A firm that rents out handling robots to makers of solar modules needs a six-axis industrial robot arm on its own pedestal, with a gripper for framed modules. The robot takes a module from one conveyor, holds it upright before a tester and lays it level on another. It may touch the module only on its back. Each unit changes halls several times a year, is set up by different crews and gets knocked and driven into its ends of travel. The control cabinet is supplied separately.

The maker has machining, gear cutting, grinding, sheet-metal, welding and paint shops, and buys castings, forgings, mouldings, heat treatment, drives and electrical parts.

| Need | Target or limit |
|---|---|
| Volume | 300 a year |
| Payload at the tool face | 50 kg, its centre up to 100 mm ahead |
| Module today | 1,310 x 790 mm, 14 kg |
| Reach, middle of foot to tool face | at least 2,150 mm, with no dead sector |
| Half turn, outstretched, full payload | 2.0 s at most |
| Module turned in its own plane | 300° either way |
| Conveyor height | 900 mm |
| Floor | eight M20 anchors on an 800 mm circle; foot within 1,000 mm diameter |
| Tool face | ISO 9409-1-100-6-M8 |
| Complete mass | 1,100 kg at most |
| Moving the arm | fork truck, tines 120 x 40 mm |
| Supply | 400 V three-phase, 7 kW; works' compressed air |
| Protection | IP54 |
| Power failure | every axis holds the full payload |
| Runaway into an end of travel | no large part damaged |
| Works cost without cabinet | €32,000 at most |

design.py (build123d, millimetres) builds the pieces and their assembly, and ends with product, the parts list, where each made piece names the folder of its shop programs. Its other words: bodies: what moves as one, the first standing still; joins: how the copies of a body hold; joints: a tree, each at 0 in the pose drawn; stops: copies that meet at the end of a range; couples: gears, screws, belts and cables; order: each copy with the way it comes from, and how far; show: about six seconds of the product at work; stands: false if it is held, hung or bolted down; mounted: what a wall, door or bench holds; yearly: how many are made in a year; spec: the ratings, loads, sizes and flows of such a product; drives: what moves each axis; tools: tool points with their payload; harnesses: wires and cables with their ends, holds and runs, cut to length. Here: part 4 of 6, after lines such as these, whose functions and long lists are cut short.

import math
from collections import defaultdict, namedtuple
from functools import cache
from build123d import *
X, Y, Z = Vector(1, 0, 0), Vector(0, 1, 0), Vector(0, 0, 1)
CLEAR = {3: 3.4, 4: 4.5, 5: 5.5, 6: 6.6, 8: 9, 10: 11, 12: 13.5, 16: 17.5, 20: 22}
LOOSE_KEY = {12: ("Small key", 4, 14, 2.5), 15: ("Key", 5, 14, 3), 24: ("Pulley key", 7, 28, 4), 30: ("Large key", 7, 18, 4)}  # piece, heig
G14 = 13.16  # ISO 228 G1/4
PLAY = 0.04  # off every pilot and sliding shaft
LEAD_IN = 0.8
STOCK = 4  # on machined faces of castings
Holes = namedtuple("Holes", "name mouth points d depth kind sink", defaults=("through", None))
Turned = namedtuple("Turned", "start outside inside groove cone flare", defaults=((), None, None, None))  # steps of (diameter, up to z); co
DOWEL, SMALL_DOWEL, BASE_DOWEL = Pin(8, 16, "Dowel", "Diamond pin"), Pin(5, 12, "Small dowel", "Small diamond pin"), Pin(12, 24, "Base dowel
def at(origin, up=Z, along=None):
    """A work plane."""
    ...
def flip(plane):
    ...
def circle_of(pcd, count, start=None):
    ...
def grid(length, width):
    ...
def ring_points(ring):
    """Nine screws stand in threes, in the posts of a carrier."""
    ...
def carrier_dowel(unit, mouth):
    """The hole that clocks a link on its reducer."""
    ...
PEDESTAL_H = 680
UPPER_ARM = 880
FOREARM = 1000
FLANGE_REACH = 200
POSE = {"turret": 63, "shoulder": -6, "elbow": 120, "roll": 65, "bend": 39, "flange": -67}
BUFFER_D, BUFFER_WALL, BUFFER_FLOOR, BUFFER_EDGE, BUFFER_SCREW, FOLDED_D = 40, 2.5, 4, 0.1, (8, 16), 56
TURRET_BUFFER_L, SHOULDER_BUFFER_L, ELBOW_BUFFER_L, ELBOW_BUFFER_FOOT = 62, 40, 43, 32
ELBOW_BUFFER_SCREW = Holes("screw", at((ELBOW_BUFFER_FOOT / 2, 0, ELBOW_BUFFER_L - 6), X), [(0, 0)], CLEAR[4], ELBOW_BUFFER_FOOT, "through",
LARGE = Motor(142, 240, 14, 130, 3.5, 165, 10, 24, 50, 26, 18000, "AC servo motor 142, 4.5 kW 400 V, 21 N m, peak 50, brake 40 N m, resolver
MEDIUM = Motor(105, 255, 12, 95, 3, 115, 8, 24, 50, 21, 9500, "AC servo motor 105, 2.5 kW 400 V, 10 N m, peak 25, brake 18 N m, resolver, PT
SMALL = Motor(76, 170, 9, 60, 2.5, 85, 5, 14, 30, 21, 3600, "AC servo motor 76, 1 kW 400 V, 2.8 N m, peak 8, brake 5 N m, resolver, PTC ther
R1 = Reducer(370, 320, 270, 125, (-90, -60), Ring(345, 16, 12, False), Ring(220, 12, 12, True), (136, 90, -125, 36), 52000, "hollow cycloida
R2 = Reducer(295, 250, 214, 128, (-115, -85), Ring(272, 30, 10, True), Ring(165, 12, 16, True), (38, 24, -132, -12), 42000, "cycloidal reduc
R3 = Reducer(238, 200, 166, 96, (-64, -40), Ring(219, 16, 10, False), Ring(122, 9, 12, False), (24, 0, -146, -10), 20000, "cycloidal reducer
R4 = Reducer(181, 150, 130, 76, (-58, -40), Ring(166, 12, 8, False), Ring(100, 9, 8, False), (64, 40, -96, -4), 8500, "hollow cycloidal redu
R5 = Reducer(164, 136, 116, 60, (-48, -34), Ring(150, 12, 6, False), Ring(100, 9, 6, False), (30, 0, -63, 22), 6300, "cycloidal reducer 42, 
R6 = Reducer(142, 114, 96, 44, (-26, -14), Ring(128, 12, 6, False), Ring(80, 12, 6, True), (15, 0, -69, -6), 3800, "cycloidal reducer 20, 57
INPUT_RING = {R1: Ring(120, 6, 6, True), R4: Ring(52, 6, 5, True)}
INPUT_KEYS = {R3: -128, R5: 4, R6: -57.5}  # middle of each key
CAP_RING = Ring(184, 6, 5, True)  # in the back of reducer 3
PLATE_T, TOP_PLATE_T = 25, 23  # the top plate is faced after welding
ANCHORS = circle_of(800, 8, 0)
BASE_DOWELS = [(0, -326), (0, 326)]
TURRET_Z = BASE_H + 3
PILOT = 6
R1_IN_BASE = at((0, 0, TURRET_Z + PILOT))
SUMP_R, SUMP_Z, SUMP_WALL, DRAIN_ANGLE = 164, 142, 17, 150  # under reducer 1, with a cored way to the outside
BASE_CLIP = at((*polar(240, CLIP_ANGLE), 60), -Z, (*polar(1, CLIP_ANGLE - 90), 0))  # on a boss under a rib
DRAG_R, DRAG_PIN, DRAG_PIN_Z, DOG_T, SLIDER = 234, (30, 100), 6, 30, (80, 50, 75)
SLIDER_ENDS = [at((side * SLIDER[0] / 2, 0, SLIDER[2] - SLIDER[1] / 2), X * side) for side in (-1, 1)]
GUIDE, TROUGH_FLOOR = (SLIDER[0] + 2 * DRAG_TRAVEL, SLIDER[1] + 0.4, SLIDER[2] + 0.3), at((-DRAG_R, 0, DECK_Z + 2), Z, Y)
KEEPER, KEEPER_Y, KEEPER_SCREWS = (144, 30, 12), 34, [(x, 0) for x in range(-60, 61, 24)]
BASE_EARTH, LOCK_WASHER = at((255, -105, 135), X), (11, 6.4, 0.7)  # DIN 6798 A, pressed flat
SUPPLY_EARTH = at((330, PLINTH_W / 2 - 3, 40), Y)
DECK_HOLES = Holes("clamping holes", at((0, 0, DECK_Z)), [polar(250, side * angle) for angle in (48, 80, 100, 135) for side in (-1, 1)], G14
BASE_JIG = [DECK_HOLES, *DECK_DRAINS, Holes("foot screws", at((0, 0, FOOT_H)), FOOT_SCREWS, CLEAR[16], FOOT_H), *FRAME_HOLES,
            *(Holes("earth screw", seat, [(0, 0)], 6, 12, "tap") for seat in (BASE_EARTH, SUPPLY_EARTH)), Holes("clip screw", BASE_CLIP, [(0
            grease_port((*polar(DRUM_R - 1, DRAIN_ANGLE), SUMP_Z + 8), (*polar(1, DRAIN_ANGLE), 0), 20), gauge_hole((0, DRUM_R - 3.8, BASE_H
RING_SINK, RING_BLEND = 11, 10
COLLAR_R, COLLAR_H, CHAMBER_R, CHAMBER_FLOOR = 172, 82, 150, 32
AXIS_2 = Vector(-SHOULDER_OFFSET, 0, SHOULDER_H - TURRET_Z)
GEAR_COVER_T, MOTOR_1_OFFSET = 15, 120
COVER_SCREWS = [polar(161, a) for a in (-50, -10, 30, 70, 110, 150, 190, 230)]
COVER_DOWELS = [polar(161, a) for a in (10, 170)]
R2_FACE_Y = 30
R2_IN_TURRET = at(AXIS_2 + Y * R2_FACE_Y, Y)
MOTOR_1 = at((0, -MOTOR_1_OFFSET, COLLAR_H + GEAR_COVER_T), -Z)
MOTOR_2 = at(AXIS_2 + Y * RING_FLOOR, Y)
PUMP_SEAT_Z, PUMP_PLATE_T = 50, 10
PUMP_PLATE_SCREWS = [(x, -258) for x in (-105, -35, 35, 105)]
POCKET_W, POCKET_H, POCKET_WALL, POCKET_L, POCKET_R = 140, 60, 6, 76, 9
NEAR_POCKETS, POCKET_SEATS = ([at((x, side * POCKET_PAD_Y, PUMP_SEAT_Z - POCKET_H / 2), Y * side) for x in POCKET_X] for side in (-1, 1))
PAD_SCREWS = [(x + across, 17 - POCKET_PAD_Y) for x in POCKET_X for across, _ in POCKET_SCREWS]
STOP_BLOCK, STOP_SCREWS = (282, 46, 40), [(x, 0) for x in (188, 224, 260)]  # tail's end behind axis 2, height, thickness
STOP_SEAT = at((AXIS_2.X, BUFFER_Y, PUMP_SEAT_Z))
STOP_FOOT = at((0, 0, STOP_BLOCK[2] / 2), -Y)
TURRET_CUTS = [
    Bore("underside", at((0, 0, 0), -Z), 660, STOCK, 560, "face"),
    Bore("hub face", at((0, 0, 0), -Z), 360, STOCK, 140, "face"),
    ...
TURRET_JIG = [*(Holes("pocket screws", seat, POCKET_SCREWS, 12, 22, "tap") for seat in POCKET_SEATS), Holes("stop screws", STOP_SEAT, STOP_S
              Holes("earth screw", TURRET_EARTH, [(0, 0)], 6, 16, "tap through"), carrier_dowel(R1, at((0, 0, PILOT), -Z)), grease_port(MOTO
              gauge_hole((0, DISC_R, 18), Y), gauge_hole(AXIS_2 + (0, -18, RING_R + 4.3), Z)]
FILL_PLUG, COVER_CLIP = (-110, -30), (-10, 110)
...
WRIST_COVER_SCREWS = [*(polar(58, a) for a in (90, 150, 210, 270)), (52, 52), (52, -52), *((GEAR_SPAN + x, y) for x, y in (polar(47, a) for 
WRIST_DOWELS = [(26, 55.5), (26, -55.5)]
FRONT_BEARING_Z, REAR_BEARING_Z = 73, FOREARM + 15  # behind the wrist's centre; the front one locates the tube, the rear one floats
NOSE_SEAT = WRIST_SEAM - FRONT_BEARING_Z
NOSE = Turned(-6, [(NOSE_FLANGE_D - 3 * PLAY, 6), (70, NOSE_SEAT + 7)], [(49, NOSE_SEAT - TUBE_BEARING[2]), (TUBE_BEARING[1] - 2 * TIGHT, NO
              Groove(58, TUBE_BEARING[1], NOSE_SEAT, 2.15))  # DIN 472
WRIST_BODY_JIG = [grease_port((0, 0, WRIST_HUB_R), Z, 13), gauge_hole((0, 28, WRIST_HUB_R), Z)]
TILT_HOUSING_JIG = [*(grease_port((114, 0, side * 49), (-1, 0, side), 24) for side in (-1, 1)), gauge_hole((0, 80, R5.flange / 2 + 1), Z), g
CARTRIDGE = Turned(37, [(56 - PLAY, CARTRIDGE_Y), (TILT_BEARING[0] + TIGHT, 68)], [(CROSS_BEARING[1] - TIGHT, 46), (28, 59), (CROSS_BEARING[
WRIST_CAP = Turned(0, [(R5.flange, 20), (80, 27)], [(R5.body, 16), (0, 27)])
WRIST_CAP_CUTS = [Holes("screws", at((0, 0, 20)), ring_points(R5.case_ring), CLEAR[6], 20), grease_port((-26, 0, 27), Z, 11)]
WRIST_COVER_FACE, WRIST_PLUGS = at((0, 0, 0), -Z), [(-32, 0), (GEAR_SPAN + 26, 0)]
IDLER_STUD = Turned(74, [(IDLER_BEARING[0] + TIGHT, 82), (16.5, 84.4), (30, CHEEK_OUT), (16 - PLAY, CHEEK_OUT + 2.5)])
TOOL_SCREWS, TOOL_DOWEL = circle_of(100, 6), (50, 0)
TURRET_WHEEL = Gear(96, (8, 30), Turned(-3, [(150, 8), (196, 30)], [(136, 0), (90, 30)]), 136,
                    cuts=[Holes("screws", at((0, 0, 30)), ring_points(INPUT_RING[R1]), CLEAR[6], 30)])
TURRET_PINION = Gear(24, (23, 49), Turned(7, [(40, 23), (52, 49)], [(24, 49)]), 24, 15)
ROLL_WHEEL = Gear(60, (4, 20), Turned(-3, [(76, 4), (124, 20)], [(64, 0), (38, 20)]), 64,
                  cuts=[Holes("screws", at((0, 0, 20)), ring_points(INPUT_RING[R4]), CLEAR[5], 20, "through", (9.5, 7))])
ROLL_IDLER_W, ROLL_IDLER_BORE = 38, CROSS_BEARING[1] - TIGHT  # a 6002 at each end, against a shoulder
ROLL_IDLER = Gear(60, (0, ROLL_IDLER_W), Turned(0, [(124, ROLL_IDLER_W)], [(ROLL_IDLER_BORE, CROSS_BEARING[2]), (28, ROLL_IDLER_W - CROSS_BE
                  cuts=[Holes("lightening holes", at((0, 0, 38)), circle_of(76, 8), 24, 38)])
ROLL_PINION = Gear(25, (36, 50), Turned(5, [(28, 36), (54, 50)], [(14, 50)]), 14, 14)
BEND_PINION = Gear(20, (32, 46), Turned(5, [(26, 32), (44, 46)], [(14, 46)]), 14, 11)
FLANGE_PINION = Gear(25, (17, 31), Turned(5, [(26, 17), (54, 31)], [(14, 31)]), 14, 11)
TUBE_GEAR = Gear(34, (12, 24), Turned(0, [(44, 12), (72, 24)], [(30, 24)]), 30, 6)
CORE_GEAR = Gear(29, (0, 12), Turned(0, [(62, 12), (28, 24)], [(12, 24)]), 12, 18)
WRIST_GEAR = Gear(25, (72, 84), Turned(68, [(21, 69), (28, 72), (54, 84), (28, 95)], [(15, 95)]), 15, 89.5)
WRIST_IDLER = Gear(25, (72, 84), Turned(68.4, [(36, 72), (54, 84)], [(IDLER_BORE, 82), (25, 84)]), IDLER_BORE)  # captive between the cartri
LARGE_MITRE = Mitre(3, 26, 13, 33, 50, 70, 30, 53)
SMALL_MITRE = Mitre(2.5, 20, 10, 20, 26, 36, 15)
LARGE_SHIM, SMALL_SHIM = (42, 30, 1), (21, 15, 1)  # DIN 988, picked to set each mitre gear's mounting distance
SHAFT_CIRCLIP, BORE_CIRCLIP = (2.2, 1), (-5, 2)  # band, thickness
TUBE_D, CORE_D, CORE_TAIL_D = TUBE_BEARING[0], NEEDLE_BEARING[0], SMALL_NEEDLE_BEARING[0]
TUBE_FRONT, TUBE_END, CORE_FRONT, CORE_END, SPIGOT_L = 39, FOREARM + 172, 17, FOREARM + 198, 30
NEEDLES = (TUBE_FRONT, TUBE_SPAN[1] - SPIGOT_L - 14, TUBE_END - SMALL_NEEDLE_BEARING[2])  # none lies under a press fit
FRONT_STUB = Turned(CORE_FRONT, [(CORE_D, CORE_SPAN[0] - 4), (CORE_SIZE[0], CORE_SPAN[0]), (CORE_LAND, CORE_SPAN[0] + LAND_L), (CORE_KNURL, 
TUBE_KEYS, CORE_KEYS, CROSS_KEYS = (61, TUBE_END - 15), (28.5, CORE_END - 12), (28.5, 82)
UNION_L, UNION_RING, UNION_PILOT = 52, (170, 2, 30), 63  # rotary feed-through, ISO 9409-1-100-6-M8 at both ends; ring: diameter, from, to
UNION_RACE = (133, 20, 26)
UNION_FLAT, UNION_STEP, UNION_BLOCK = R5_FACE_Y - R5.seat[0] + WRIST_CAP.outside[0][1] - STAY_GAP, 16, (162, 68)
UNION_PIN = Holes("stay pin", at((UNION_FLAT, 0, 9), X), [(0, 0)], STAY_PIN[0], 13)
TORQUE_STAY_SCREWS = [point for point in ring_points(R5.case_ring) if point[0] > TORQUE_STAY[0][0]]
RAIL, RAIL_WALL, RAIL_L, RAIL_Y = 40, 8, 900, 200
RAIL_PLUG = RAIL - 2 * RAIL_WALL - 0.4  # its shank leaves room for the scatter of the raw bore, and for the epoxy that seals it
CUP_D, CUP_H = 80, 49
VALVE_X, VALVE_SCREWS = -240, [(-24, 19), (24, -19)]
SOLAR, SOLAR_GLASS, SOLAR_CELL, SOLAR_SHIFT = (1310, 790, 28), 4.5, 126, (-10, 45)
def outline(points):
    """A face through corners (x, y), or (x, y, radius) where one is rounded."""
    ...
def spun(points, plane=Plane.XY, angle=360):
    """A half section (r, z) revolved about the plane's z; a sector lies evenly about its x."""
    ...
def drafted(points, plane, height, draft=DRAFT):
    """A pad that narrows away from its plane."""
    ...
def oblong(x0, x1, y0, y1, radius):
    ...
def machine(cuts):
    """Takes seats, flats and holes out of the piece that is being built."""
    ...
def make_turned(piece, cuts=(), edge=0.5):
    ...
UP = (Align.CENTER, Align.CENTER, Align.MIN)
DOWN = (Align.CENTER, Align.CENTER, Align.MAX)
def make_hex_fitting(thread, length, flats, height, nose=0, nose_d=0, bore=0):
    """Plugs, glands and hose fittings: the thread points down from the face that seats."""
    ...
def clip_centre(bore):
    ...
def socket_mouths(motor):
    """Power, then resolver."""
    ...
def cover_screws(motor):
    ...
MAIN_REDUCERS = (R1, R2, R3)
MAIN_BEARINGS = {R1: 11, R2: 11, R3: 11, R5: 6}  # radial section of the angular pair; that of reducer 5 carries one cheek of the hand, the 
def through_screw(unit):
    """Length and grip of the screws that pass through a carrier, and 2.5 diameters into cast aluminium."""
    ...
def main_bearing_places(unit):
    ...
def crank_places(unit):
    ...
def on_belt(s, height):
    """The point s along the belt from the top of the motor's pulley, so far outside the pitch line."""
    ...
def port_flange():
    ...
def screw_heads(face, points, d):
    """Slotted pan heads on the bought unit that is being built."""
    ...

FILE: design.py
HOOD_PINS = [at((x, 0, 30), Y) for x in (-37, 37)]


def make_bulkhead_socket():
    with BuildPart() as socket:
        add(port_flange())
        with BuildSketch():
            RectangleRounded(93, 43, 4)
        extrude(amount=24)
        Box(78, 33, 16, align=DOWN)
        for side in (-1, 1):  # locking levers
            lever = outline([(side * x, *rest) for x, *rest in [(30, 8, 3), (44, 8, 2), (45, 36, 3), (28, 34, 3)]])
            extrude(Plane.XZ * lever, 24.5, both=True)
        with Locations((0, 0, 24)):
            Box(120, 43.4, 30, align=UP, mode=Mode.SUBTRACT)
        with Locations(*HOOD_PINS):
            Cylinder(2.1, 50, mode=Mode.SUBTRACT)
    return socket.part


HOOD_EXIT = at((46.5, 0, 52), X)


def make_hood():
    with BuildPart() as hood:
        add(drafted(oblong(-46.5, 46.5, -21.5, 21.5, 4), Plane.XY.offset(24), 50, 1))
        fillet(hood.faces().sort_by(Axis.Z)[-1].edges(), 2.5)
        with Locations(*HOOD_PINS):
            Cylinder(2, 44.6)
        with Locations(HOOD_EXIT):
            Cylinder(19, 6, align=DOWN)
            add(make_hex_fitting(32, 0, 36, 14, 12, 33))
    return hood.part


def make_earth_bar():
    with BuildPart() as bar:
        Box(14, 70, 8, align=UP)
        with Locations((0, -19.5), (0, 19.5)):
            Cylinder(3, 20, mode=Mode.SUBTRACT)
    return bar.part


BOX_POSTS = grid(BOX[0] - 20, BOX[1] - 20)
LID_SCREWS, LID_HINGES, HINGE_L = BOX_POSTS[2:], [at((x, -BOX[1] / 2 - 4.5, 5), X) for x in (-108, 108)], 26
TOOL_SOCKET = at((-BOX[0] / 2, 25, 30), -X, -Y)


def make_box():
    length, width, depth = BOX
    with BuildPart() as box:
        with BuildSketch():
            RectangleRounded(length, width, 4)
        extrude(amount=depth - BOX_LID)
        with BuildSketch(Plane.XY.offset(BOX_WALL)):
            Rectangle(length - 2 * BOX_WALL, width - 2 * BOX_WALL)
            with Locations(*BOX_POSTS):
                Rectangle(16, 16, mode=Mode.SUBTRACT)
        extrude(amount=depth, mode=Mode.SUBTRACT)
        with Locations(*((x, y + BOARD_Y) for x, y in BOARD_SCREWS)):
            Cylinder(3.5, 40, align=UP)
        with Locations(*(at((x, -width / 2, GLAND_Z), Y) for x in BOX_GLANDS), flip(TOOL_SOCKET)):
            Cylinder(13, 7, align=UP)
        for hinge in LID_HINGES:  # the lid's pins clip in between two ears
            pin = hinge.shift_origin(hinge.origin + Z * (depth - BOX_LID))
            for side in (-1, 1):
                extrude(pin.offset(side * (HINGE_L / 2 + 0.2)) * outline([(5, -16), (5, -5.5), (3.2, -5.5), (3.2, 4.5, 2), (-4.5, 4.5, 3), (-4.5, -7, 3)]), 4, dir=X * side)
            with Locations(pin):
                Cylinder(2.1, HINGE_L + 10, mode=Mode.SUBTRACT)
        machine([Holes("lid", at((0, 0, depth - BOX_LID)), LID_SCREWS, 4, 14), Holes("board", at((0, BOARD_Y, 40)), BOARD_SCREWS, 3, 10),
                 Holes("mounting", at((0, 0, BOX_WALL)), BOX_SCREWS, CLEAR[6], BOX_WALL), Holes("socket", TOOL_SOCKET, [(0, 0)], 20, 7),
                 Holes("glands", at((0, -width / 2, GLAND_Z), -Y), [(x, 0) for x in BOX_GLANDS], 16, 7)])
    return box.part


def make_box_lid():
    with BuildPart() as lid:
        with BuildSketch():
            RectangleRounded(BOX[0] + 2, BOX[1] + 2, 5)
        extrude(amount=BOX_LID)
        fillet(lid.faces().sort_by(Axis.Z)[-1].edges(), 2.5)
        with Locations(*LID_HINGES):
            Cylinder(4.5, HINGE_L)
            Cylinder(2, HINGE_L + 1.6)
        Box(*BOX_WINDOW, 3 * BOX_LID, mode=Mode.SUBTRACT)
        Box(BOX_WINDOW[0] + 14, BOX_WINDOW[1] + 36, BOX_LID - 2, align=UP, mode=Mode.SUBTRACT)
        machine([Holes("screws", at((0, 0, BOX_LID)), LID_SCREWS, CLEAR[4], BOX_LID, "through", (9, 4))])
    return lid.part


def make_box_window():
    with BuildPart() as pane:
        with Locations((0, 0, BOX_LID - 2)):
            Box(BOX_WINDOW[0] + 12, BOX_WINDOW[1] + 12, 2, align=DOWN)
    return pane.part


def make_tool_socket():
    with BuildPart() as socket:
        Box(28, 28, 14, align=UP)
        Cylinder(10, 12, align=DOWN)
        extrude(outline(oblong(-23, 23, -15, 15, 4)), 3, dir=Z)  # flange
        screw_heads(at((0, 0, 3)), [(-18.5, 0), (18.5, 0)], 6)
        with Locations((0, 0, 4)):  # locking clip
            Box(12, 31, 20, align=UP)
        with Locations((0, 0, 14)):
            Box(20, 28.4, 20, align=UP, mode=Mode.SUBTRACT)
        with Locations(at((0, 0, 19), Y)):
            Cylinder(2.1, 50, mode=Mode.SUBTRACT)
    return socket.part


def make_tool_plug():
    with BuildPart() as plug:
        extrude(Plane.XZ * outline([(-14, 14), (14, 14), (14, 22), (22, 22), (22, 54, 2), (-14, 54, 12)]), 14, both=True)
        with Locations(at((0, 0, 19), Y)):
            Cylinder(2, 29.6)
        with Locations(at((22, 0, 38), X)):  # gland, and the nut that grips the conduit
            add(make_hex_fitting(20, 0, 24, 6, 4, 21))
            add(spun([(0, 9), (15, 9, 2), (15, 17), (14, 17), (14, 19), (16, 19), (16, 30, 2), (0, 30)]))
    return plug.part


PUMP_OUTLET, PUMP_GLAND = at((62, 0, 148)), Vector(-48, -76, 30)
PUMP_AXIS_Z, PUMP_RIBS, PUMP_RIB_PITCH, TERMINAL_BOX = 85, 13, 8.5, at((-34, -55, 83), -Y)


def make_pump():
    across = lambda x, direction=X: at((x, 0, PUMP_AXIS_Z), direction)
    with BuildPart() as pump:
        with BuildSketch(across(-141)):
            RectangleRounded(126, 126, 12)
            with GridLocations(126, PUMP_RIB_PITCH, 2, PUMP_RIBS):  # cooling ribs
                Rectangle(10, 3.5, mode=Mode.SUBTRACT)
        extrude(amount=258)
        with BuildSketch(across(117)):  # end cover
            RectangleRounded(124, 124, 12)
        extrude(amount=26, taper=6)
        with BuildSketch(across(-141, -X)):  # fan cowl, with a louvre in line with each rib
            RectangleRounded(124, 124, 24)
        extrude(amount=20, taper=35)
        with BuildSketch(across(-143, -X)):
            with GridLocations(0, PUMP_RIB_PITCH, 1, PUMP_RIBS):
                Rectangle(130, 4.5)
        extrude(amount=20, mode=Mode.SUBTRACT)
        with BuildSketch(across(96)):  # seam of the pump head
            Rectangle(140, 140)
            RectangleRounded(114, 120, 10, mode=Mode.SUBTRACT)
        extrude(amount=2, mode=Mode.SUBTRACT)
        with BuildSketch(TERMINAL_BOX):
            RectangleRounded(90, 84, 8)
        extrude(amount=33, taper=3)
        fillet(pump.faces().sort_by(Axis.Y)[0].edges(), 2)
        with BuildSketch(TERMINAL_BOX.offset(27)):  # seam of its lid
            Rectangle(100, 100)
            RectangleRounded(84, 78, 6, mode=Mode.SUBTRACT)
        extrude(amount=1, mode=Mode.SUBTRACT)
        with BuildSketch(TERMINAL_BOX.offset(30)):
            with Locations(*grid(72, 66)):
                Circle(4.5)
        extrude(amount=3, mode=Mode.SUBTRACT)
        screw_heads(TERMINAL_BOX.offset(30), grid(72, 66), 7)
        with Locations(at(PUMP_GLAND + Z * 11, -Z)):  # gland, and the blanked second entry
            add(make_hex_fitting(11, 3, 17, 5, 6, 15))
        with Locations(PUMP_GLAND + (30, 3, 9)):
            Cylinder(8, 5, align=UP)
        Box(190, 96, 10, align=UP)
        with Locations(*grid(160, 96)):  # notches in the foot plate
            Box(9, 6, 10, align=UP, mode=Mode.SUBTRACT)
        with Locations(*grid(160, 68)):  # mounts on the foot plate
            Cylinder(10, 24, align=UP)
        machine([Holes("feet", at((0, 0, 10)), PUMP_FEET, 6, 10), Holes("inlet", PUMP_OUTLET, [(0, 0)], G14, 12)])
    return pump.part


def make_pump_knob():
    with BuildPart() as knob:
        add(spun([(0, 0), (17, 0), (15, 27, 6), (0, 27)], at((143, -34, 112), X)))
    return knob.part


def make_elbow_fitting():
    with BuildPart() as fitting:
        add(make_hex_fitting(G14, 9, 19, 8, 38, 18))
        with Locations(at((0, 0, 36), X)):
            Cylinder(8.5, 56, align=UP)
            with Locations((0, 0, 14), (0, 0, 34)):  # the two halves of the check valve
                add(make_hex_fitting(0, 0, 21, 10, 5, 19))
            Cylinder(4, 56, align=UP, mode=Mode.SUBTRACT)
        Cylinder(4.5, 82, mode=Mode.SUBTRACT)
    return fitting.part


def make_union_rotor():
    race, low, high = UNION_RACE
    shaft = Turned(-5, [(UNION_PILOT - PLAY, 0), (125, low), (race, high), (125, UNION_L), (UNION_PILOT - PLAY, UNION_L + 5)], [(30, UNION_L + 5)])
    return make_turned(shaft, [Holes("screws", at((0, 0, UNION_L)), TOOL_SCREWS, CLEAR[8], UNION_L),
                               *(Holes("dowel", face, [TOOL_DOWEL], 8, 9) for face in (at((0, 0, 0), -Z), at((0, 0, UNION_L))))])


def make_union_stator():
    (d, low, high), (reach, width), (race, first, last) = UNION_RING, UNION_BLOCK, UNION_RACE
    with BuildPart() as stator:
        add(make_turned(Turned(low, [(d, high)], [(125.1, first - PLAY), (race + 0.1, last + PLAY), (125.1, high)])))
        block = outline([(70, low), (UNION_FLAT, low), (UNION_FLAT, UNION_STEP), (reach, UNION_STEP, 2), (reach, high, 2), (70, high)])
        extrude(Plane.XZ * block, width / 2, both=True)
        machine([UNION_PIN])
    return stator.part


def make_valve():
    with BuildPart() as valve:
        Box(64, 52, 36, align=UP)
        fillet(valve.edges().filter_by(Axis.Z), 3)
        machine([Holes("screws", at((0, 0, 36)), VALVE_SCREWS, CLEAR[6], 36)])
    return valve.part


def make_cup_stem():
    return make_hex_fitting(G14, 8, 17, 6, 9, 12, 6)


def make_cup():
    r = CUP_D / 2
    with BuildPart() as cup:
        add(spun([(6, 6), (12, 6), (12, 15), (r - 4, 24), (22, 35), (r, CUP_H), (r - 4, CUP_H), (18, 35), (r - 9, 24.5), (6, 16.5)]))
    return cup.part


def make_rail_plug():
    with BuildPart() as plug:
        Box(RAIL, RAIL, 4, align=UP)
        Box(RAIL_PLUG, RAIL_PLUG, 14, align=DOWN)
        chamfer(plug.edges().group_by(Axis.Z)[0], LEAD_IN)
    return plug.part


def make_solar_frame():
    length, width, depth = SOLAR
    with BuildPart() as frame:
        with Locations((0, 0, 7)):
            Box(length, width, depth, align=DOWN)
        Box(length - 18, width - 18, 3 * depth, mode=Mode.SUBTRACT)
        Box(length - 4, width - 4, SOLAR_GLASS, align=UP, mode=Mode.SUBTRACT)  # groove, with room for the sealant
    return frame.part


def make_solar_laminate():
    with BuildPart() as laminate:
        Box(SOLAR[0] - 8, SOLAR[1] - 8, SOLAR_GLASS, align=UP)
    return laminate.part


def make_solar_cells():
    with BuildPart() as cells:
        with BuildSketch(Plane.XY.offset(SOLAR_GLASS)):
            Rectangle(10 * SOLAR_CELL, 6 * SOLAR_CELL)
            with GridLocations(SOLAR_CELL, SOLAR_CELL, 11, 7):  # gaps and cut corners; ribbons bridge them
                arm = [(SOLAR_CELL / 2 - 2, -1.2), (SOLAR_CELL / 2 - 2, 1.2), (9, 1.2), (1.2, 9)]
                Polygon(*(p for sx in (1, -1) for p in [(sx * x, sx * y) for x, y in arm] + [(-sx * y, sx * x) for x, y in arm]), align=None, mode=Mode.SUBTRACT)
        extrude(amount=0.6)
    return cells.part


# ================================================================ places, in the order of assembly
BASE = Pos(0, 0, PEDESTAL_H) * Rot(0, 0, -POSE["turret"])
TURRET = Pos(0, 0, PEDESTAL_H + TURRET_Z)
ARM = TURRET * Pos(AXIS_2) * Rot(0, -POSE["shoulder"], 0)
ELBOW = ARM * Pos(0, 0, UPPER_ARM) * Rot(0, 90 - POSE["elbow"], 0)
WRIST = ELBOW * Pos(-FOREARM, 0, 0) * Rot(0, 0, 180) * Rot(POSE["roll"], 0, 0)
HAND = WRIST * Rot(0, POSE["bend"], 0)
TOOL = HAND * at((FLANGE_REACH, 0, 0), X).location * Rot(0, 0, POSE["flange"])

PLACES, BODIES, JOINS, COUPLES, SPINDLES, STEPS = defaultdict(list), defaultdict(list), [], [], [], [[]]
OVER = Rot(180, 0, 0)


def on(link, plane, height=0):
    return link * plane.offset(height).location


def way(place, direction=Z):
    return [round(v, 5) for v in (place * Pos(direction)).position - place.position]


def spot(place, point=(0, 0, 0)):
    return [round(v, 3) for v in (place * Pos(point)).position]


def fit(piece, body, *places):
    names = [f"{piece}-{len(PLACES[piece]) + k + 1}" for k in range(len(places))]
    PLACES[piece] += places
    BODIES[body] += names
    return names


def step(names, source, travel):
    STEPS[-1].append({"put": names, "from": source, "travel": travel} if STEPS[-1] else {"put": names})


def put(piece, body, place, source=Z, travel=40, **joins):
    """One copy, which comes from a side of its own frame; press="Hub-1" joins it."""
    name, = fit(piece, body, place)
    step([name], way(place, source), travel)
    JOINS.extend([name, other, kind] for kind, other in joins.items())
    return name


def begin():
    STEPS.append([])


def end(group, source, travel):
    steps = STEPS.pop()
    STEPS[-1].append({"group": group, "steps": steps})
    step(["@" + group], source, travel)


def screws(body, seat, points, size, length, kind="Cap screw"):
    names = fit(f"{kind} M{size}x{length}", body, *(seat * Pos(x, y) for x, y in points))
    step(names, way(seat), length + 5)
    return names


def spindle(name, carrier, place):
    SPINDLES.append({"name": name, "type": "hinge", "on": carrier, "moves": name, "at": spot(place), "axis": way(place)})


def couple(follows, drive, *between, **more):
    COUPLES.append({"follows": follows, "drive": drive, "between": list(between), **more})


def geared(follows, drive, between, teeth, contact):
    """teeth: of the follower and of the driver. The sense comes from the two axes at the pitch point."""
    a, b = (next(Vector(s["axis"]).cross(Vector(contact) - Vector(s["at"])) for s in SPINDLES if s["name"] == name) for name in (follows, drive))
    couple(follows, drive, *between, ratio=math.copysign(teeth[1] / teeth[0], a.dot(b)))


def meshed(place, teeth, mate, mate_teeth, contact):
    """The place, turned until its teeth lie in the mate's gaps at the pitch point."""
    contact = Vector(contact)
    angles = [math.degrees(math.atan2(p.Y, p.X)) for p in ((frame.inverse() * Pos(contact)).position for frame in (place, mate))]
    a, b = (Vector(way(frame)).cross(contact - frame.position) for frame in (place, mate))
    return place * Rot(0, 0, angles[0] - (math.copysign(1, a.dot(b)) * angles[1] * mate_teeth + 180) / teeth)


def bearing(name, place, inner, outer, source=Z, travel=30):
    """inner, outer: the body and the copy that each ring is pressed to; a floating ring has none."""
    rings = fit(f"{name} inner ring", inner[0], place) + fit(f"{name} outer ring", outer[0], place)
    step(rings, way(place, source), travel)
    JOINS.extend([ring, seat, "press"] for ring, (_, seat) in zip(rings, (inner, outer)) if seat)


def put_along(piece, body, place, *moves, **joins):
    """One copy, which leaves its place by these moves in its own frame."""
    name = put(piece, body, place, **joins)
    STEPS[-1][-1] = {"put": [name], "path": [way(place, move) for move in moves]}


def keyed(piece, body, place, bore, height, source=Z, moves=(Z * 15,)):
    name = put(piece, body, place, source, 60)
    put_along("Set screw", body, on(place, at((-bore / 2 - 5, 0, height), -X, source)), *moves)
    return name


def key(body, shaft, diameter, height, seat, source=Z):
    piece, _, _, depth = LOOSE_KEY[diameter]
    place = on(shaft, at((diameter / 2 - depth, 0, height), X, source))
    put_along(piece, body, place, Z * (depth + 0.5), X * 60, press=seat)  # tapped into an N9 seat, then shut in by the hub


def large_mitre(body, place):
    keyed("Large mitre gear", body, place, LARGE_MITRE.bore, LARGE_MITRE.set_screw, -Z)


def small_mitre(body, place):
    put("Small mitre gear", body, place, -Z)
    put("Shaft circlip", body, place * Pos(0, 0, SMALL_MITRE.front - SHAFT_CIRCLIP[1]), -Z, 10)


def plugs(body, link, cuts):
    for cut in cuts:
        if cut.name == "grease port":
            put("Grease plug", body, on(link, cut.mouth, -1), travel=15)


def buffer(piece, body, seat):
    name = put(piece, body, seat, travel=20)
    put_along("Cap screw M%dx%d" % BUFFER_SCREW, body, seat * Pos(0, 0, BUFFER_FLOOR), Z * (TURRET_BUFFER_L + BUFFER_SCREW[1]))
    return name


def earth_screw(body, seat):
    put("Earth lock washer", body, seat, travel=10)
    return put("Earth screw", body, seat * Pos(0, 0, LOCK_WASHER[2]), travel=15)


def diamond_pin(body, face, point, seat, pin=DOWEL, centre=(0, 0)):
    """Its lands lie across the line to the pilot or round dowel that centres the two pieces."""
    put(pin.diamond, body, on(face, at((*point, -pin.length / 2), Z, Vector(point) - Vector(centre))), press=seat)


def dowel_pair(body, face, points, seat, pin=DOWEL):
    put(pin.round, body, face * Pos(*points[0], -pin.length / 2), press=seat)
    diamond_pin(body, face, points[1], seat, pin, points[0])


def clip(body, place, bore):
    name = put(f"P-clip {bore} mm", body, place, travel=10)
    screws(body, place * Pos(0, 0, 3), [(0, 0)], 6, 10)  # drawn tight only once the harness lies in the clip
    return {"by": name, "at": spot(place, clip_centre(bore)), "along": way(place, X)}


def reducer(n, unit, place, fixed, moving, joint, ratio, output, shaft=None, input_on=None):
    """The first of its group: on the bench, with the anvil behind the carrier, it gets the pin that clocks its link."""
    name, middle, hole = f"Reducer {n}", Pos(0, 0, -unit.length / 2), carrier_dowel(unit, Plane.XY)
    parts = fit(f"{name} case", fixed, place) + fit(f"{name} carrier", moving, output) + fit(f"{name} input", f"input {n}", shaft or place)
    if unit in MAIN_BEARINGS:
        parts += fit(f"{name} main bearing", fixed, *(place * seat for seat in main_bearing_places(unit)))
    if unit in MAIN_REDUCERS:
        parts += fit(f"{name} disc", moving, *(output * Pos(0, 0, -share * unit.length) for share in (0.4, 0.6)))
        parts += fit(f"{name} crank", moving, *(output * middle * Pos(x, y) for x, y in crank_places(unit)))
    STEPS[-1].append({"put": parts})
    diamond_pin(moving, output, hole.points[0], parts[1], DOWEL if hole.d == DOWEL.d else SMALL_DOWEL)
    spindle(f"input {n}", input_on or fixed, place * middle)
    couple(f"input {n}", joint, parts[2], parts[0 if unit is R5 else 1], ratio=ratio, unit=True)


MOTOR_NAMES = {LARGE: "Large motor", MEDIUM: "Medium motor", SMALL: "Small motor"}
MOTOR_ENDS = {}


def servo(n, size, place, body, rotor, turned=None):
    name = MOTOR_NAMES[size]
    parts = [copy for part in ("case", "stator", "brake", "resolver") for copy in fit(f"{name} {part}", body, place)]
    sockets = fit(f"{name} socket", body, *(place * Pos(mouth) for mouth in socket_mouths(size)))
    cover = cover_screws(size)
    parts += fit(f"{name} cover screw", body, *(on(place, cover.mouth, -cover.d) * Pos(x, y) for x, y in cover.points))
    step(parts + sockets + fit(f"{name} rotor", rotor, turned or place), way(place, -Z), 150)
    for kind, pins, socket, mouth in zip("pr", (6, 8), sockets, socket_mouths(size)):
        MOTOR_ENDS[f"{kind}{n}"] = {"on": socket, "by": f"{'M23' if size is LARGE else 'M17'} {pins}", "at": spot(place, mouth), "out": way(place), "keyed": "power and signal inserts differ"}


def motor_screws(size, place, body, length):
    screws(body, place * OVER * Pos(0, 0, size.flange), circle_of(size.pcd, 4), size.screw, length)


def geared_motor(n, size, place, body, piece, pinion, wheel, length):
    """wheel: the joint, copy, place and teeth of what the pinion drives."""
    joint, copy, wheel_place, teeth = wheel
    contact = place.position + (wheel_place.position - place.position) * (pinion.teeth / (pinion.teeth + teeth))
    turned = meshed(place, pinion.teeth, wheel_place, teeth, contact)
    begin()
    servo(n, size, place, body, f"rotor {n}", turned)
    name = keyed(piece, f"rotor {n}", turned, pinion.bore, pinion.set_screw)
    end(f"motor {n}", way(place, -Z), 260 if size is LARGE else 90)
    motor_screws(size, place, body, length)
    spindle(f"rotor {n}", body, place)
    geared(f"rotor {n}", joint, (name, copy), (pinion.teeth, teeth), contact)


# ---------------------------------------------------------------- pedestal and base
FLOOR = Rot(0, 0, -POSE["turret"])
put("Floor plate", "base", FLOOR)
put("Column half", "base", FLOOR * Pos(0, 0, PLATE_T), weld="Floor plate-1")
put("Column half", "base", FLOOR * Pos(0, 0, PLATE_T) * Rot(0, 0, 180), weld="Floor plate-1")
put("Top plate", "base", BASE * Pos(0, 0, -TOP_PLATE_T), weld="Column half-1")
JOINS += [["Top plate-1", "Column half-2", "weld"], ["Column half-1", "Column half-2", "weld"]]
ANCHOR_COPIES = fit("Anchor", "base", *(FLOOR * Pos(x, y, PLATE_T) for x, y in ANCHORS))
step(ANCHOR_COPIES, list(Z), 40)
dowel_pair("base", BASE * Pos(0, 0, -1), BASE_DOWELS, "Top plate-1", BASE_DOWEL)
begin()  # the arm is built, wired and closed on an open stand
put("Base", "base", BASE)
put("Tube seal", "base", BASE * Pos(0, 0, SUMP_Z - 12), travel=160, press="Base-1")
plugs("base", BASE, BASE_JIG)
step(fit("Deck plug", "base", *(on(BASE, DECK_HOLES.mouth) * Pos(x, y) for x, y in DECK_HOLES.points)), list(Z), 15)
HOLDS = {"base": clip("base", on(BASE, BASE_CLIP), 36)}
EARTH_SCREW, SUPPLY_EARTH_SCREW = (earth_screw("base", on(BASE, seat)) for seat in (BASE_EARTH, SUPPLY_EARTH))
AXIS_1 = on(BASE, R1_IN_BASE)
ON_CARRIER_1 = TURRET * Pos(0, 0, PILOT)
begin()
reducer(1, R1, AXIS_1, "base", "turret", "turret", -37.5, ON_CARRIER_1, ON_CARRIER_1, "turret")
end("reducer 1", way(AXIS_1), R1.length + 90)
screws("base", AXIS_1 * Pos(0, 0, R1.seat[1]), ring_points(R1.case_ring), 12, 50)
DRAG = on(BASE, TROUGH_FLOOR)
begin()
put("Stop slider", "drag stop", DRAG)
put("Drag pin", "drag stop", DRAG * Pos(0, 0, DRAG_PIN_Z), travel=80, press="Stop slider-1")
DRAG_BUFFERS = [buffer("Turret buffer", "drag stop", on(DRAG, seat)) for seat in SLIDER_ENDS]
end("drag stop", list(Z), 100)
for side in (-1, 1):
    put("Stop keeper", "base", DRAG * Pos(0, side * KEEPER_Y, GUIDE[2]))
    screws("base", DRAG * Pos(0, side * KEEPER_Y, GUIDE[2] + KEEPER[2]), KEEPER_SCREWS, 8, 30, "Countersunk screw")

# ---------------------------------------------------------------- axis 1
begin()
put("Turret", "turret", TURRET)
dowel_pair("turret", TURRET * Pos(0, 0, COLLAR_H), COVER_DOWELS, "Turret-1")
end("turret", way(TURRET), 60)
screws("turret", TURRET * Pos(0, 0, CHAMBER_FLOOR), ring_points(R1.carrier_ring), 12, 45)
WHEEL_1 = ON_CARRIER_1 * Pos(0, 0, R1.input[3])
put("Turret wheel", "input 1", WHEEL_1, travel=320)
screws("input 1", WHEEL_1 * Pos(0, 0, 30), ring_points(INPUT_RING[R1]), 6, 40)
COVER_1 = TURRET * Pos(0, 0, COLLAR_H + GEAR_COVER_T)
put("Gear cover", "turret", TURRET * Pos(0, 0, COLLAR_H), travel=360)
screws("turret", COVER_1, COVER_SCREWS, 8, 30)
put("Guard tube", "turret", COVER_1, travel=260, press="Gear cover-1")
put("Fill plug", "turret", COVER_1 * Pos(*FILL_PLUG))
geared_motor(1, LARGE, on(TURRET, MOTOR_1), "turret", "Turret pinion", TURRET_PINION, ("input 1", "Turret wheel-1", WHEEL_1, TURRET_WHEEL.teeth), 25)

# ---------------------------------------------------------------- axis 2
SHOULDER, ON_CARRIER_2 = on(TURRET, R2_IN_TURRET), on(ARM, at((0, R2_FACE_Y, 0), Y))
begin()
reducer(2, R2, SHOULDER, "turret", "upper arm", "shoulder", -200, ON_CARRIER_2)
end("reducer 2", way(SHOULDER), R2.length + 90)
screws("turret", on(TURRET, flip(MOTOR_2), STOCK - RING_SINK), ring_points(R2.case_ring), 10, 50)
plugs("turret", TURRET, TURRET_JIG)
servo(2, LARGE, on(TURRET, MOTOR_2), "turret", "input 2")
motor_screws(LARGE, on(TURRET, MOTOR_2), "turret", 30)
put("Stop block", "turret", on(TURRET, STOP_SEAT) * flip(STOP_FOOT).location.inverse(), Y)
screws("turret", on(TURRET, STOP_SEAT, STOP_BLOCK[1]), STOP_SCREWS, 16, 70)
put("Upper arm", "upper arm", ARM, Y, 300)
screws("upper arm", on(ARM, at((0, HUB_WALL_Y, 0), Y)), ring_points(R2.carrier_ring), 16, 50)
plugs("upper arm", ARM, UPPER_ARM_JIG)
for seat in BUFFER_SEATS:
    buffer("Shoulder buffer", "upper arm", on(ARM, seat))
SIDE = on(ARM, ARM_SIDE)
put("Hub cover", "upper arm", SIDE)
screws("upper arm", SIDE * Pos(0, 0, ARM_COVER_T), HUB_COVER_SCREWS, 6, 16, "Button screw")

# ---------------------------------------------------------------- axis 3
BELT = on(ARM, at((0, BELT_Y, MOTOR_3_Z), Y, Z))
PULLEYS = []
for centre, tooth in ((0, BELT_TEETH - 4), (BELT_CENTRES, BELT_TEETH // 2 - 6)):
    x, y = on_belt((tooth + 0.5) * BELT_PITCH, 0)
    PULLEYS.append(BELT * Pos(centre, 0) * Rot(0, 0, math.degrees(math.atan2(y, x - centre))))
AXIS_3, ON_CARRIER_3 = on(ARM, R3_IN_ARM), on(ELBOW, at((0, R3_FACE_Y, 0), -Y))
INPUT_3 = PULLEYS[1] * Pos(0, 0, R3_FACE_Y - BELT_Y) * OVER
begin()
reducer(3, R3, AXIS_3, "upper arm", "elbow", "elbow", 111, ON_CARRIER_3, INPUT_3)
end("reducer 3", way(AXIS_3, -Z), R3.length + 90)
screws("upper arm", AXIS_3 * Pos(0, 0, R3.seat[0]) * OVER, ring_points(R3.case_ring), 10, 50)
put("Stop pin", "upper arm", on(ARM, STOP_PIN_SEAT, STOP_PIN_REACH - STOP_PIN[1]), press="Upper arm-1")
BACK = on(ELBOW, ELBOW_BACK)
begin()
put("Elbow housing", "elbow", ELBOW)

dowel_pair("elbow", on(ELBOW, at((0, 0, -PAD_Z), -Z)), GEAR_CASE_DOWELS, "Elbow housing-1")
dowel_pair("elbow", BACK, MOTOR_PLATE_DOWELS, "Elbow housing-1")
for seat in ELBOW_BUFFER_SEATS:
    put("Elbow buffer", "elbow", on(ELBOW, seat), X)
    put_along("Cap screw M4x12", "elbow", on(on(ELBOW, seat), ELBOW_BUFFER_SCREW.mouth, -ELBOW_BUFFER_SCREW.sink[1]), Z * 45)
plugs("elbow", ELBOW, ELBOW_JIG)
end("elbow housing", way(ELBOW, -Y), 40)
screws("elbow", ON_CARRIER_3 * OVER * Pos(0, 0, through_screw(R3)[1]), ring_points(R3.carrier_ring), 12, through_screw(R3)[0])
CAP_3 = AXIS_3 * Pos(0, 0, -R3.length) * OVER * Rot(0, 0, 180)  # its grease port lies under the belt cover's plug
ON_CAP_3 = CAP_3 * Pos(0, 0, REDUCER_CAP.outside[0][1])
begin()
put("Reducer cap", "upper arm", CAP_3)
put("Input seal", "upper arm", ON_CAP_3 * OVER, -Z, press="Reducer cap-1")
put("Fill plug", "upper arm", ON_CAP_3 * Pos(0, CAP_PORT_R))  # its head stops it short of the carrier
end("reducer cap", way(CAP_3), 80)
screws("upper arm", ON_CAP_3, ring_points(CAP_RING), CAP_RING.screw, 20)
key("input 3", INPUT_3, R3.input[0], INPUT_KEYS[R3], "Reducer 3 input-1", -Z)
keyed("Reducer pulley", "input 3", PULLEYS[1], 24, 0, moves=[Z * 32])
SLIDE_AT = on(ARM, MOTOR_3)
begin()
put("Motor slide", "upper arm", SLIDE_AT)
servo(3, MEDIUM, SLIDE_AT, "upper arm", "rotor 3", PULLEYS[0] * Pos(0, 0, SLIDE_Y - BELT_Y))
motor_screws(MEDIUM, SLIDE_AT, "upper arm", 20)
keyed("Motor pulley", "rotor 3", PULLEYS[0], 24, 0, moves=[Z * 25])
end("motor 3", way(SLIDE_AT), 340)
screws("upper arm", SLIDE_AT * Pos(0, 0, SLIDE_T), SLIDE_SCREWS, 8, 25)
put("Belt", "upper arm", BELT, travel=60)  # slid on from the side, with the slide slack
for piece, body, pulley in zip(("Motor pulley flange", "Reducer pulley flange"), ("rotor 3", "input 3"), PULLEYS):
    put(piece, body, on(pulley, PULLEY_FACE))
    screws(body, on(pulley, PULLEY_FACE, PULLEY_FLANGE_T), FLANGE_SCREWS.points, FLANGE_SCREWS.d, 12)
begin()
put("Tension block", "upper arm", SLIDE_AT)
put("Nut M6", "upper arm", on(SLIDE_AT, JACK.mouth), travel=10)
put("Jack screw", "upper arm", on(SLIDE_AT, at((0, SLIDE[1] / 2 + JACK_L, SLIDE_T / 2), Y)), travel=JACK_L + 5)
end("tensioner", way(SLIDE_AT), 80)
screws("upper arm", SLIDE_AT * Pos(0, 0, SLIDE_T), TENSION_SCREWS, 6, 25)
spindle("rotor 3", "upper arm", SLIDE_AT)
couple("rotor 3", "input 3", "Motor pulley-1", "Reducer pulley-1", belt="Belt-1")
GROMMET = SIDE * Pos(*GROMMET_AT)
begin()
put("Belt cover", "upper arm", SIDE)
put("Cable duct", "upper arm", GROMMET * OVER, weld="Belt cover-1")
end("belt cover", way(SIDE), DUCT[2] + 10)
screws("upper arm", SIDE * Pos(0, 0, ARM_COVER_T), BELT_COVER_SCREWS, 6, 16, "Button screw")
for x, y in INSPECTION_HOLES:
    put("Inspection plug", "upper arm", SIDE * Pos(x, y), snap="Belt cover-1")

# ---------------------------------------------------------------- axis 4
AXIS_4, ON_CARRIER_4 = on(ELBOW, R4_IN_ELBOW), on(WRIST, at((-FOREARM - R4_FACE_X, 0, 0), X))
put("Roll seal", "elbow", on(ELBOW, at((ROLL_SEAL_X - ROLL_SEAL[2], 0, 0), X)), -Z, press="Elbow housing-1")
begin()
reducer(4, R4, AXIS_4, "elbow", "forearm", "roll", -37.5, ON_CARRIER_4)
end("reducer 4", way(AXIS_4, -Z), R4.length + 90)
begin()
put("Forearm", "forearm", ON_CARRIER_4)
diamond_pin("forearm", ON_CARRIER_4 * Pos(0, 0, FOREARM_L), WRIST_DOWEL, "Forearm-1")
put("Seal sleeve", "forearm", ON_CARRIER_4, -Z, 190, press="Forearm-1")
bearing("Roll bearing", on(ELBOW, at((ROLL_BEARING_X, 0, 0), -X)), ("forearm", "Forearm-1"), ("elbow", None), -Z, 160)
end("forearm", way(ON_CARRIER_4), 200)
screws("forearm", ON_CARRIER_4 * OVER * Pos(0, 0, through_screw(R4)[1]), ring_points(R4.carrier_ring), 8, through_screw(R4)[0])
screws("elbow", AXIS_4 * Pos(0, 0, R4.seat[0]) * OVER, ring_points(R4.case_ring), 8, 35)  # now that the forearm has lined the case up with the roll bearing
WHEEL_4 = AXIS_4 * Pos(0, 0, R4.input[2]) * OVER
put("Roll wheel", "input 4", WHEEL_4, travel=90)
screws("input 4", WHEEL_4 * Pos(0, 0, 13), ring_points(INPUT_RING[R4]), 5, 20)
PIN_4 = on(ELBOW, at((GEAR_SLOT[0], 0, -IDLER_DROP), X))
MESH_4 = spot(ELBOW, (GEAR_SLOT[0], 0, -IDLER_DROP / 2))
IDLER_4 = meshed(PIN_4 * Pos(0, 0, 6), ROLL_IDLER.teeth, WHEEL_4, ROLL_WHEEL.teeth, MESH_4)
begin()
put("Roll idler", "roll idler", IDLER_4)
for n, face in enumerate((IDLER_4, IDLER_4 * Pos(0, 0, ROLL_IDLER_W) * OVER), 1):
    bearing("Roll idler bearing", face, ("elbow", f"Idler spacer-{n}"), ("roll idler", "Roll idler-1"), -Z)
    put("Idler spacer", "elbow", face, -Z)
end("roll idler", way(ELBOW, -Z), 100)
put("Idler pin", "elbow", on(ELBOW, at((BARREL_BACK - 80, 0, -IDLER_DROP), X)), travel=90, press="Elbow housing-1")
spindle("roll idler", "elbow", IDLER_4)
geared("roll idler", "input 4", ("Roll idler-1", "Roll wheel-1"), (ROLL_IDLER.teeth, ROLL_WHEEL.teeth), MESH_4)
put("Gear case", "elbow", ELBOW, -Z, 70)
plugs("elbow", ELBOW, GEAR_CASE_JIG)
screws("elbow", on(ELBOW, at((0, 0, GEAR_CASE_SINK - PAD_Z - GEAR_CASE_FLANGE), -Z)), GEAR_CASE_SCREWS, 8, 25)
geared_motor(4, SMALL, on(ELBOW, MOTOR_4), "elbow", "Roll pinion", ROLL_PINION, ("roll idler", "Roll idler-1", IDLER_4, ROLL_IDLER.teeth), 20)

# ---------------------------------------------------------------- the wrist's gear trains, tooth in gap from the hand back to the motors
SMALL_PITCH, LARGE_PITCH = (gear.module * gear.teeth / 2 for gear in (SMALL_MITRE, LARGE_MITRE))
CROSS = [on(HAND, at((x, 0, 0), -Y, -X)) for x in (0, GEAR_SPAN / 2, GEAR_SPAN)]
MESH_6 = spot(HAND, (GEAR_SPAN + SMALL_PITCH, -SMALL_PITCH, 0))
TUBE_MESH, CORE_MESH = spot(WRIST, (-LARGE_PITCH, LARGE_PITCH, 0)), spot(WRIST, (-SMALL_PITCH, -SMALL_PITCH, 0))
MITRE_5 = on(WRIST, at((0, 0, 0), Y))
MITRE_6 = meshed(on(HAND, at((GEAR_SPAN, 0, 0), X)), SMALL_MITRE.teeth, CROSS[2], SMALL_MITRE.teeth, MESH_6)
TUBE = meshed(on(WRIST, at((0, 0, 0), -X)), LARGE_MITRE.teeth, MITRE_5, LARGE_MITRE.teeth, TUBE_MESH)
CORE = meshed(on(WRIST, at((0, 0, 0), -X)), SMALL_MITRE.teeth, CROSS[0], SMALL_MITRE.teeth, CORE_MESH)
SEAM = on(WRIST, at((-WRIST_SEAM, 0, 0), X))
TUBE_GEAR_AT, CORE_GEAR_AT = TUBE * Pos(0, 0, TUBE_END - 24), CORE * Pos(0, 0, CORE_END - 24)
begin()  # every press fit of the two shafts is made on the bench, against a shoulder; the unit then slides into the forearm
put("Rear journal", "tube shaft", TUBE)
put("Needle bearing", "tube shaft", TUBE * Pos(0, 0, NEEDLES[1]), -Z, press="Rear journal-1")
put("Small needle bearing", "tube shaft", TUBE * Pos(0, 0, NEEDLES[2]), press="Rear journal-1")
put("Tube shaft", "tube shaft", TUBE, -Z, 60, press="Rear journal-1")
begin()
put("Core shaft", "core shaft", CORE)
for piece, side in (("Front stub", -Z), ("Rear stub", Z)):
    put(piece, "core shaft", CORE, side, press="Core shaft-1")
put("Thrust washer", "core shaft", CORE * Pos(0, 0, FRONT_STUB.outside[0][1]) * OVER, travel=120)
end("core shaft", way(CORE, -Z), CORE_END)
begin()
put("Front journal", "tube shaft", TUBE, press="Tube shaft-1")
put("Needle bearing", "tube shaft", TUBE * Pos(0, 0, NEEDLES[0]), -Z, press="Front journal-1")
end("front journal", way(TUBE, -Z), 120)
bearing("Tube bearing", TUBE * Pos(0, 0, REAR_BEARING_Z), ("tube shaft", "Rear journal-1"), ("forearm", None), travel=200)
begin()
put("Bearing nose", "forearm", SEAM)
bearing("Tube bearing", SEAM * Pos(0, 0, NOSE.inside[0][1]), ("tube shaft", "Front journal-1"), ("forearm", "Bearing nose-1"))
put("Bore circlip", "forearm", SEAM * Pos(0, 0, NOSE_SEAT), travel=15)
end("bearing nose", way(SEAM), 170)
for z in reversed(range(LARGE_MITRE.end, FRONT_BEARING_Z, LARGE_SHIM[2])):
    put("Large shim", "tube shaft", TUBE * Pos(0, 0, z), -Z, 60)
key("tube shaft", TUBE, TUBE_D, TUBE_KEYS[0], "Front journal-1", -Z)
large_mitre("tube shaft", TUBE)
put("Thrust washer", "core shaft", CORE * Pos(0, 0, SMALL_MITRE.end), -Z)
key("core shaft", CORE, CORE_D, CORE_KEYS[0], "Front stub-1", -Z)
small_mitre("core shaft", CORE)
end("nested shafts", way(SEAM), CORE_END)
put("Wrist body", "forearm", WRIST, X, 170)
screws("forearm", SEAM * Pos(0, 0, WRIST_FLANGE_T), WRIST_SCREWS, 8, 30)
plugs("forearm", WRIST, WRIST_BODY_JIG)
put("Tube spacer", "tube shaft", TUBE, travel=180)
key("tube shaft", TUBE, TUBE_D, TUBE_KEYS[1], "Rear journal-1")
keyed("Tube gear", "tube shaft", TUBE_GEAR_AT, TUBE_D, TUBE_GEAR.set_screw, moves=(Z * 24, X * 60))
key("core shaft", CORE, CORE_TAIL_D, CORE_KEYS[1], "Rear stub-1")
keyed("Core gear", "core shaft", CORE_GEAR_AT, CORE_TAIL_D, CORE_GEAR.set_screw)
spindle("tube shaft", "forearm", TUBE * Pos(0, 0, TUBE_FRONT))
spindle("core shaft", "forearm", CORE * Pos(0, 0, CORE_FRONT))
put("Motor plate", "elbow", BACK, travel=200)
screws("elbow", BACK * Pos(0, 0, MOTOR_PLATE_T), MOTOR_PLATE_SCREWS, 8, 30)
put("Fill plug", "elbow", BACK * Pos(*ELBOW_PLUG, MOTOR_PLATE_T))
geared_motor(5, SMALL, on(ELBOW, MOTOR_5), "elbow", "Bend pinion", BEND_PINION, ("tube shaft", "Tube gear-1", TUBE_GEAR_AT, TUBE_GEAR.teeth), 20)
geared_motor(6, SMALL, on(ELBOW, MOTOR_6), "elbow", "Flange pinion", FLANGE_PINION, ("core shaft", "Core gear-1", CORE_GEAR_AT, CORE_GEAR.teeth), 20)

# ---------------------------------------------------------------- axes 5 and 6
begin()
put("Tilt housing", "hand", HAND)
dowel_pair("hand", on(HAND, WRIST_SIDE), WRIST_DOWELS, "Tilt housing-1", SMALL_DOWEL)
end("tilt housing", way(HAND, X), 160)
plugs("hand", HAND, TILT_HOUSING_JIG)
for n, (place, seat, body) in enumerate(((CROSS[0], on(WRIST, at((0, 0, 0), -Y)), "forearm"), (CROSS[2], CROSS[2], "hand")), 1):
    shaft = f"cross shaft {n}"
    begin()
    put("Cartridge", body, seat)
    begin()
    seats = (shaft, put("Cross shaft", shaft, place)), (body, f"Cartridge-{n}")
    bearing("Cross bearing", place * Pos(0, 0, CARTRIDGE.start), *seats, -Z, 35)
    end(shaft, way(place, -Z), 70)
    bearing("Cross bearing", place * Pos(0, 0, CARTRIDGE.inside[1][1]), *seats, Z, 45)  # pressed on both rings, with shaft and cartridge on a stepped anvil
    put("Small shim", shaft, place * Pos(0, 0, SMALL_MITRE.end), -Z)
    for z, side in zip(CROSS_KEYS, (-Z, Z)):
        key(shaft, place, CORE_D, z, f"Cross shaft-{n}", side)
    small_mitre(shaft, place)
    keyed("Wrist gear", shaft, place, CORE_D, WRIST_GEAR.set_screw)
    end(f"cartridge {n}", way(place), 90)
    screws(body, seat * Pos(0, 0, 62), CARTRIDGE_SCREWS, 5, 20)
    spindle(shaft, "hand", place * Pos(0, 0, CARTRIDGE_Y))
bearing("Tilt bearing", CROSS[0] * Pos(0, 0, CHEEK_IN + 2), ("forearm", "Cartridge-1"), ("hand", "Tilt housing-1"), travel=50)
AXIS_5, ON_CARRIER_5 = on(HAND, R5_AT), on(WRIST, R5_AT)
begin()
reducer(5, R5, AXIS_5, "hand", "forearm", "bend", 59, ON_CARRIER_5, ON_CARRIER_5, "forearm")
put("Large shim", "input 5", MITRE_5 * Pos(0, 0, LARGE_MITRE.end), -Z)
key("input 5", ON_CARRIER_5, R5.input[0], INPUT_KEYS[R5], "Reducer 5 input-1")
large_mitre("input 5", MITRE_5)
end("reducer 5", way(MITRE_5), 70)
screws("forearm", ON_CARRIER_5 * OVER * Pos(0, 0, through_screw(R5)[1]), ring_points(R5.carrier_ring), 6, through_screw(R5)[0])
CAP_5 = AXIS_5 * Pos(0, 0, R5.seat[0]) * OVER
put("Wrist cap", "hand", CAP_5)
plugs("hand", CAP_5, WRIST_CAP_CUTS)
ON_CAP = CAP_5 * Pos(0, 0, WRIST_CAP.outside[0][1])
screws("hand", ON_CAP, [point for point in ring_points(R5.case_ring) if point not in TORQUE_STAY_SCREWS], 6, 45)
begin()
put("Wrist cover", "hand", on(HAND, WRIST_SIDE))
for x, y in WRIST_PLUGS:
    put("Fill plug", "hand", on(HAND, WRIST_SIDE, WRIST_COVER_T) * Pos(x, y))
put("Idler stud", "hand", CROSS[1], -Z)
screws("hand", on(HAND, WRIST_SIDE, WRIST_COVER_T), [(GEAR_SPAN / 2, 0)], 6, 16)
put("Wrist idler", "wrist idler", CROSS[1], -Z)
bearing("Idler bearing", CROSS[1] * Pos(0, 0, IDLER_STUD.start), ("hand", "Idler stud-1"), ("wrist idler", "Wrist idler-1"), -Z)
end("wrist cover", way(CROSS[1]), 40)
screws("hand", on(HAND, WRIST_SIDE, WRIST_COVER_T), WRIST_COVER_SCREWS, 5, 16)
spindle("wrist idler", "hand", CROSS[1] * Pos(0, 0, IDLER_STUD.start))
AXIS_6, ON_CARRIER_6, INPUT_6 = on(HAND, R6_AT), TOOL * Pos(0, 0, -14), MITRE_6 * Pos(0, 0, R6_AT.origin.X - GEAR_SPAN)
begin()
reducer(6, R6, AXIS_6, "hand", "flange", "flange", 57, ON_CARRIER_6, INPUT_6)
put("Small shim", "input 6", MITRE_6 * Pos(0, 0, SMALL_MITRE.end), -Z)
key("input 6", INPUT_6, R6.input[0], INPUT_KEYS[R6], "Reducer 6 input-1", -Z)
small_mitre("input 6", MITRE_6)
end("reducer 6", way(AXIS_6), 60)
screws("hand", AXIS_6 * Pos(0, 0, R6.seat[1]), ring_points(R6.case_ring), 6, 25)
begin()
put("Tool flange", "flange", TOOL)
diamond_pin("flange", TOOL, TOOL_DOWEL, "Tool flange-1")
end("tool flange", way(TOOL), 40)
screws("flange", TOOL * Pos(0, 0, -7), ring_points(R6.carrier_ring), 6, 16)
# Each ratio holds with the axes before it at rest: the roll also turns rotors 5 and 6, and the bend rotor 6
geared("tube shaft", "input 5", ("Large mitre gear-1", "Large mitre gear-2"), [LARGE_MITRE.teeth] * 2, TUBE_MESH)
geared("cross shaft 2", "input 6", ("Small mitre gear-3", "Small mitre gear-4"), [SMALL_MITRE.teeth] * 2, MESH_6)
geared("wrist idler", "cross shaft 2", ("Wrist idler-1", "Wrist gear-2"), (WRIST_IDLER.teeth, WRIST_GEAR.teeth), spot(HAND, (0.75 * GEAR_SPAN, 0, 0)))
geared("cross shaft 1", "wrist idler", ("Wrist gear-1", "Wrist idler-1"), (WRIST_GEAR.teeth, WRIST_IDLER.teeth), spot(HAND, (0.25 * GEAR_SPAN, 0, 0)))
geared("core shaft", "cross shaft 1", ("Small mitre gear-1", "Small mitre gear-2"), [SMALL_MITRE.teeth] * 2, CORE_MESH)

# ---------------------------------------------------------------- pump, elbow box and guard
PUMP_BRACKET = TURRET * Pos(0, 0, PUMP_SEAT_Z)
PUMP = PUMP_BRACKET * Pos(*PUMP_AT, PUMP_PLATE_T)
PUMP_FITTING = on(PUMP, PUMP_OUTLET) * Rot(0, 0, 15)
begin()
put("Pump plate", "turret", PUMP_BRACKET)
for seat in NEAR_POCKETS:
    put("Welded fork pocket", "turret", TURRET * Pos(seat.offset(POCKET_W / 2).origin), -Z, weld="Pump plate-1")
end("pump bracket", list(Z), 70)
screws("turret", PUMP_BRACKET * Pos(0, 0, PUMP_PLATE_T), PUMP_PLATE_SCREWS, 10, 25)
screws("turret", PUMP_BRACKET * Pos(0, 0, PUMP_PLATE_T), PAD_SCREWS, 10, 30)
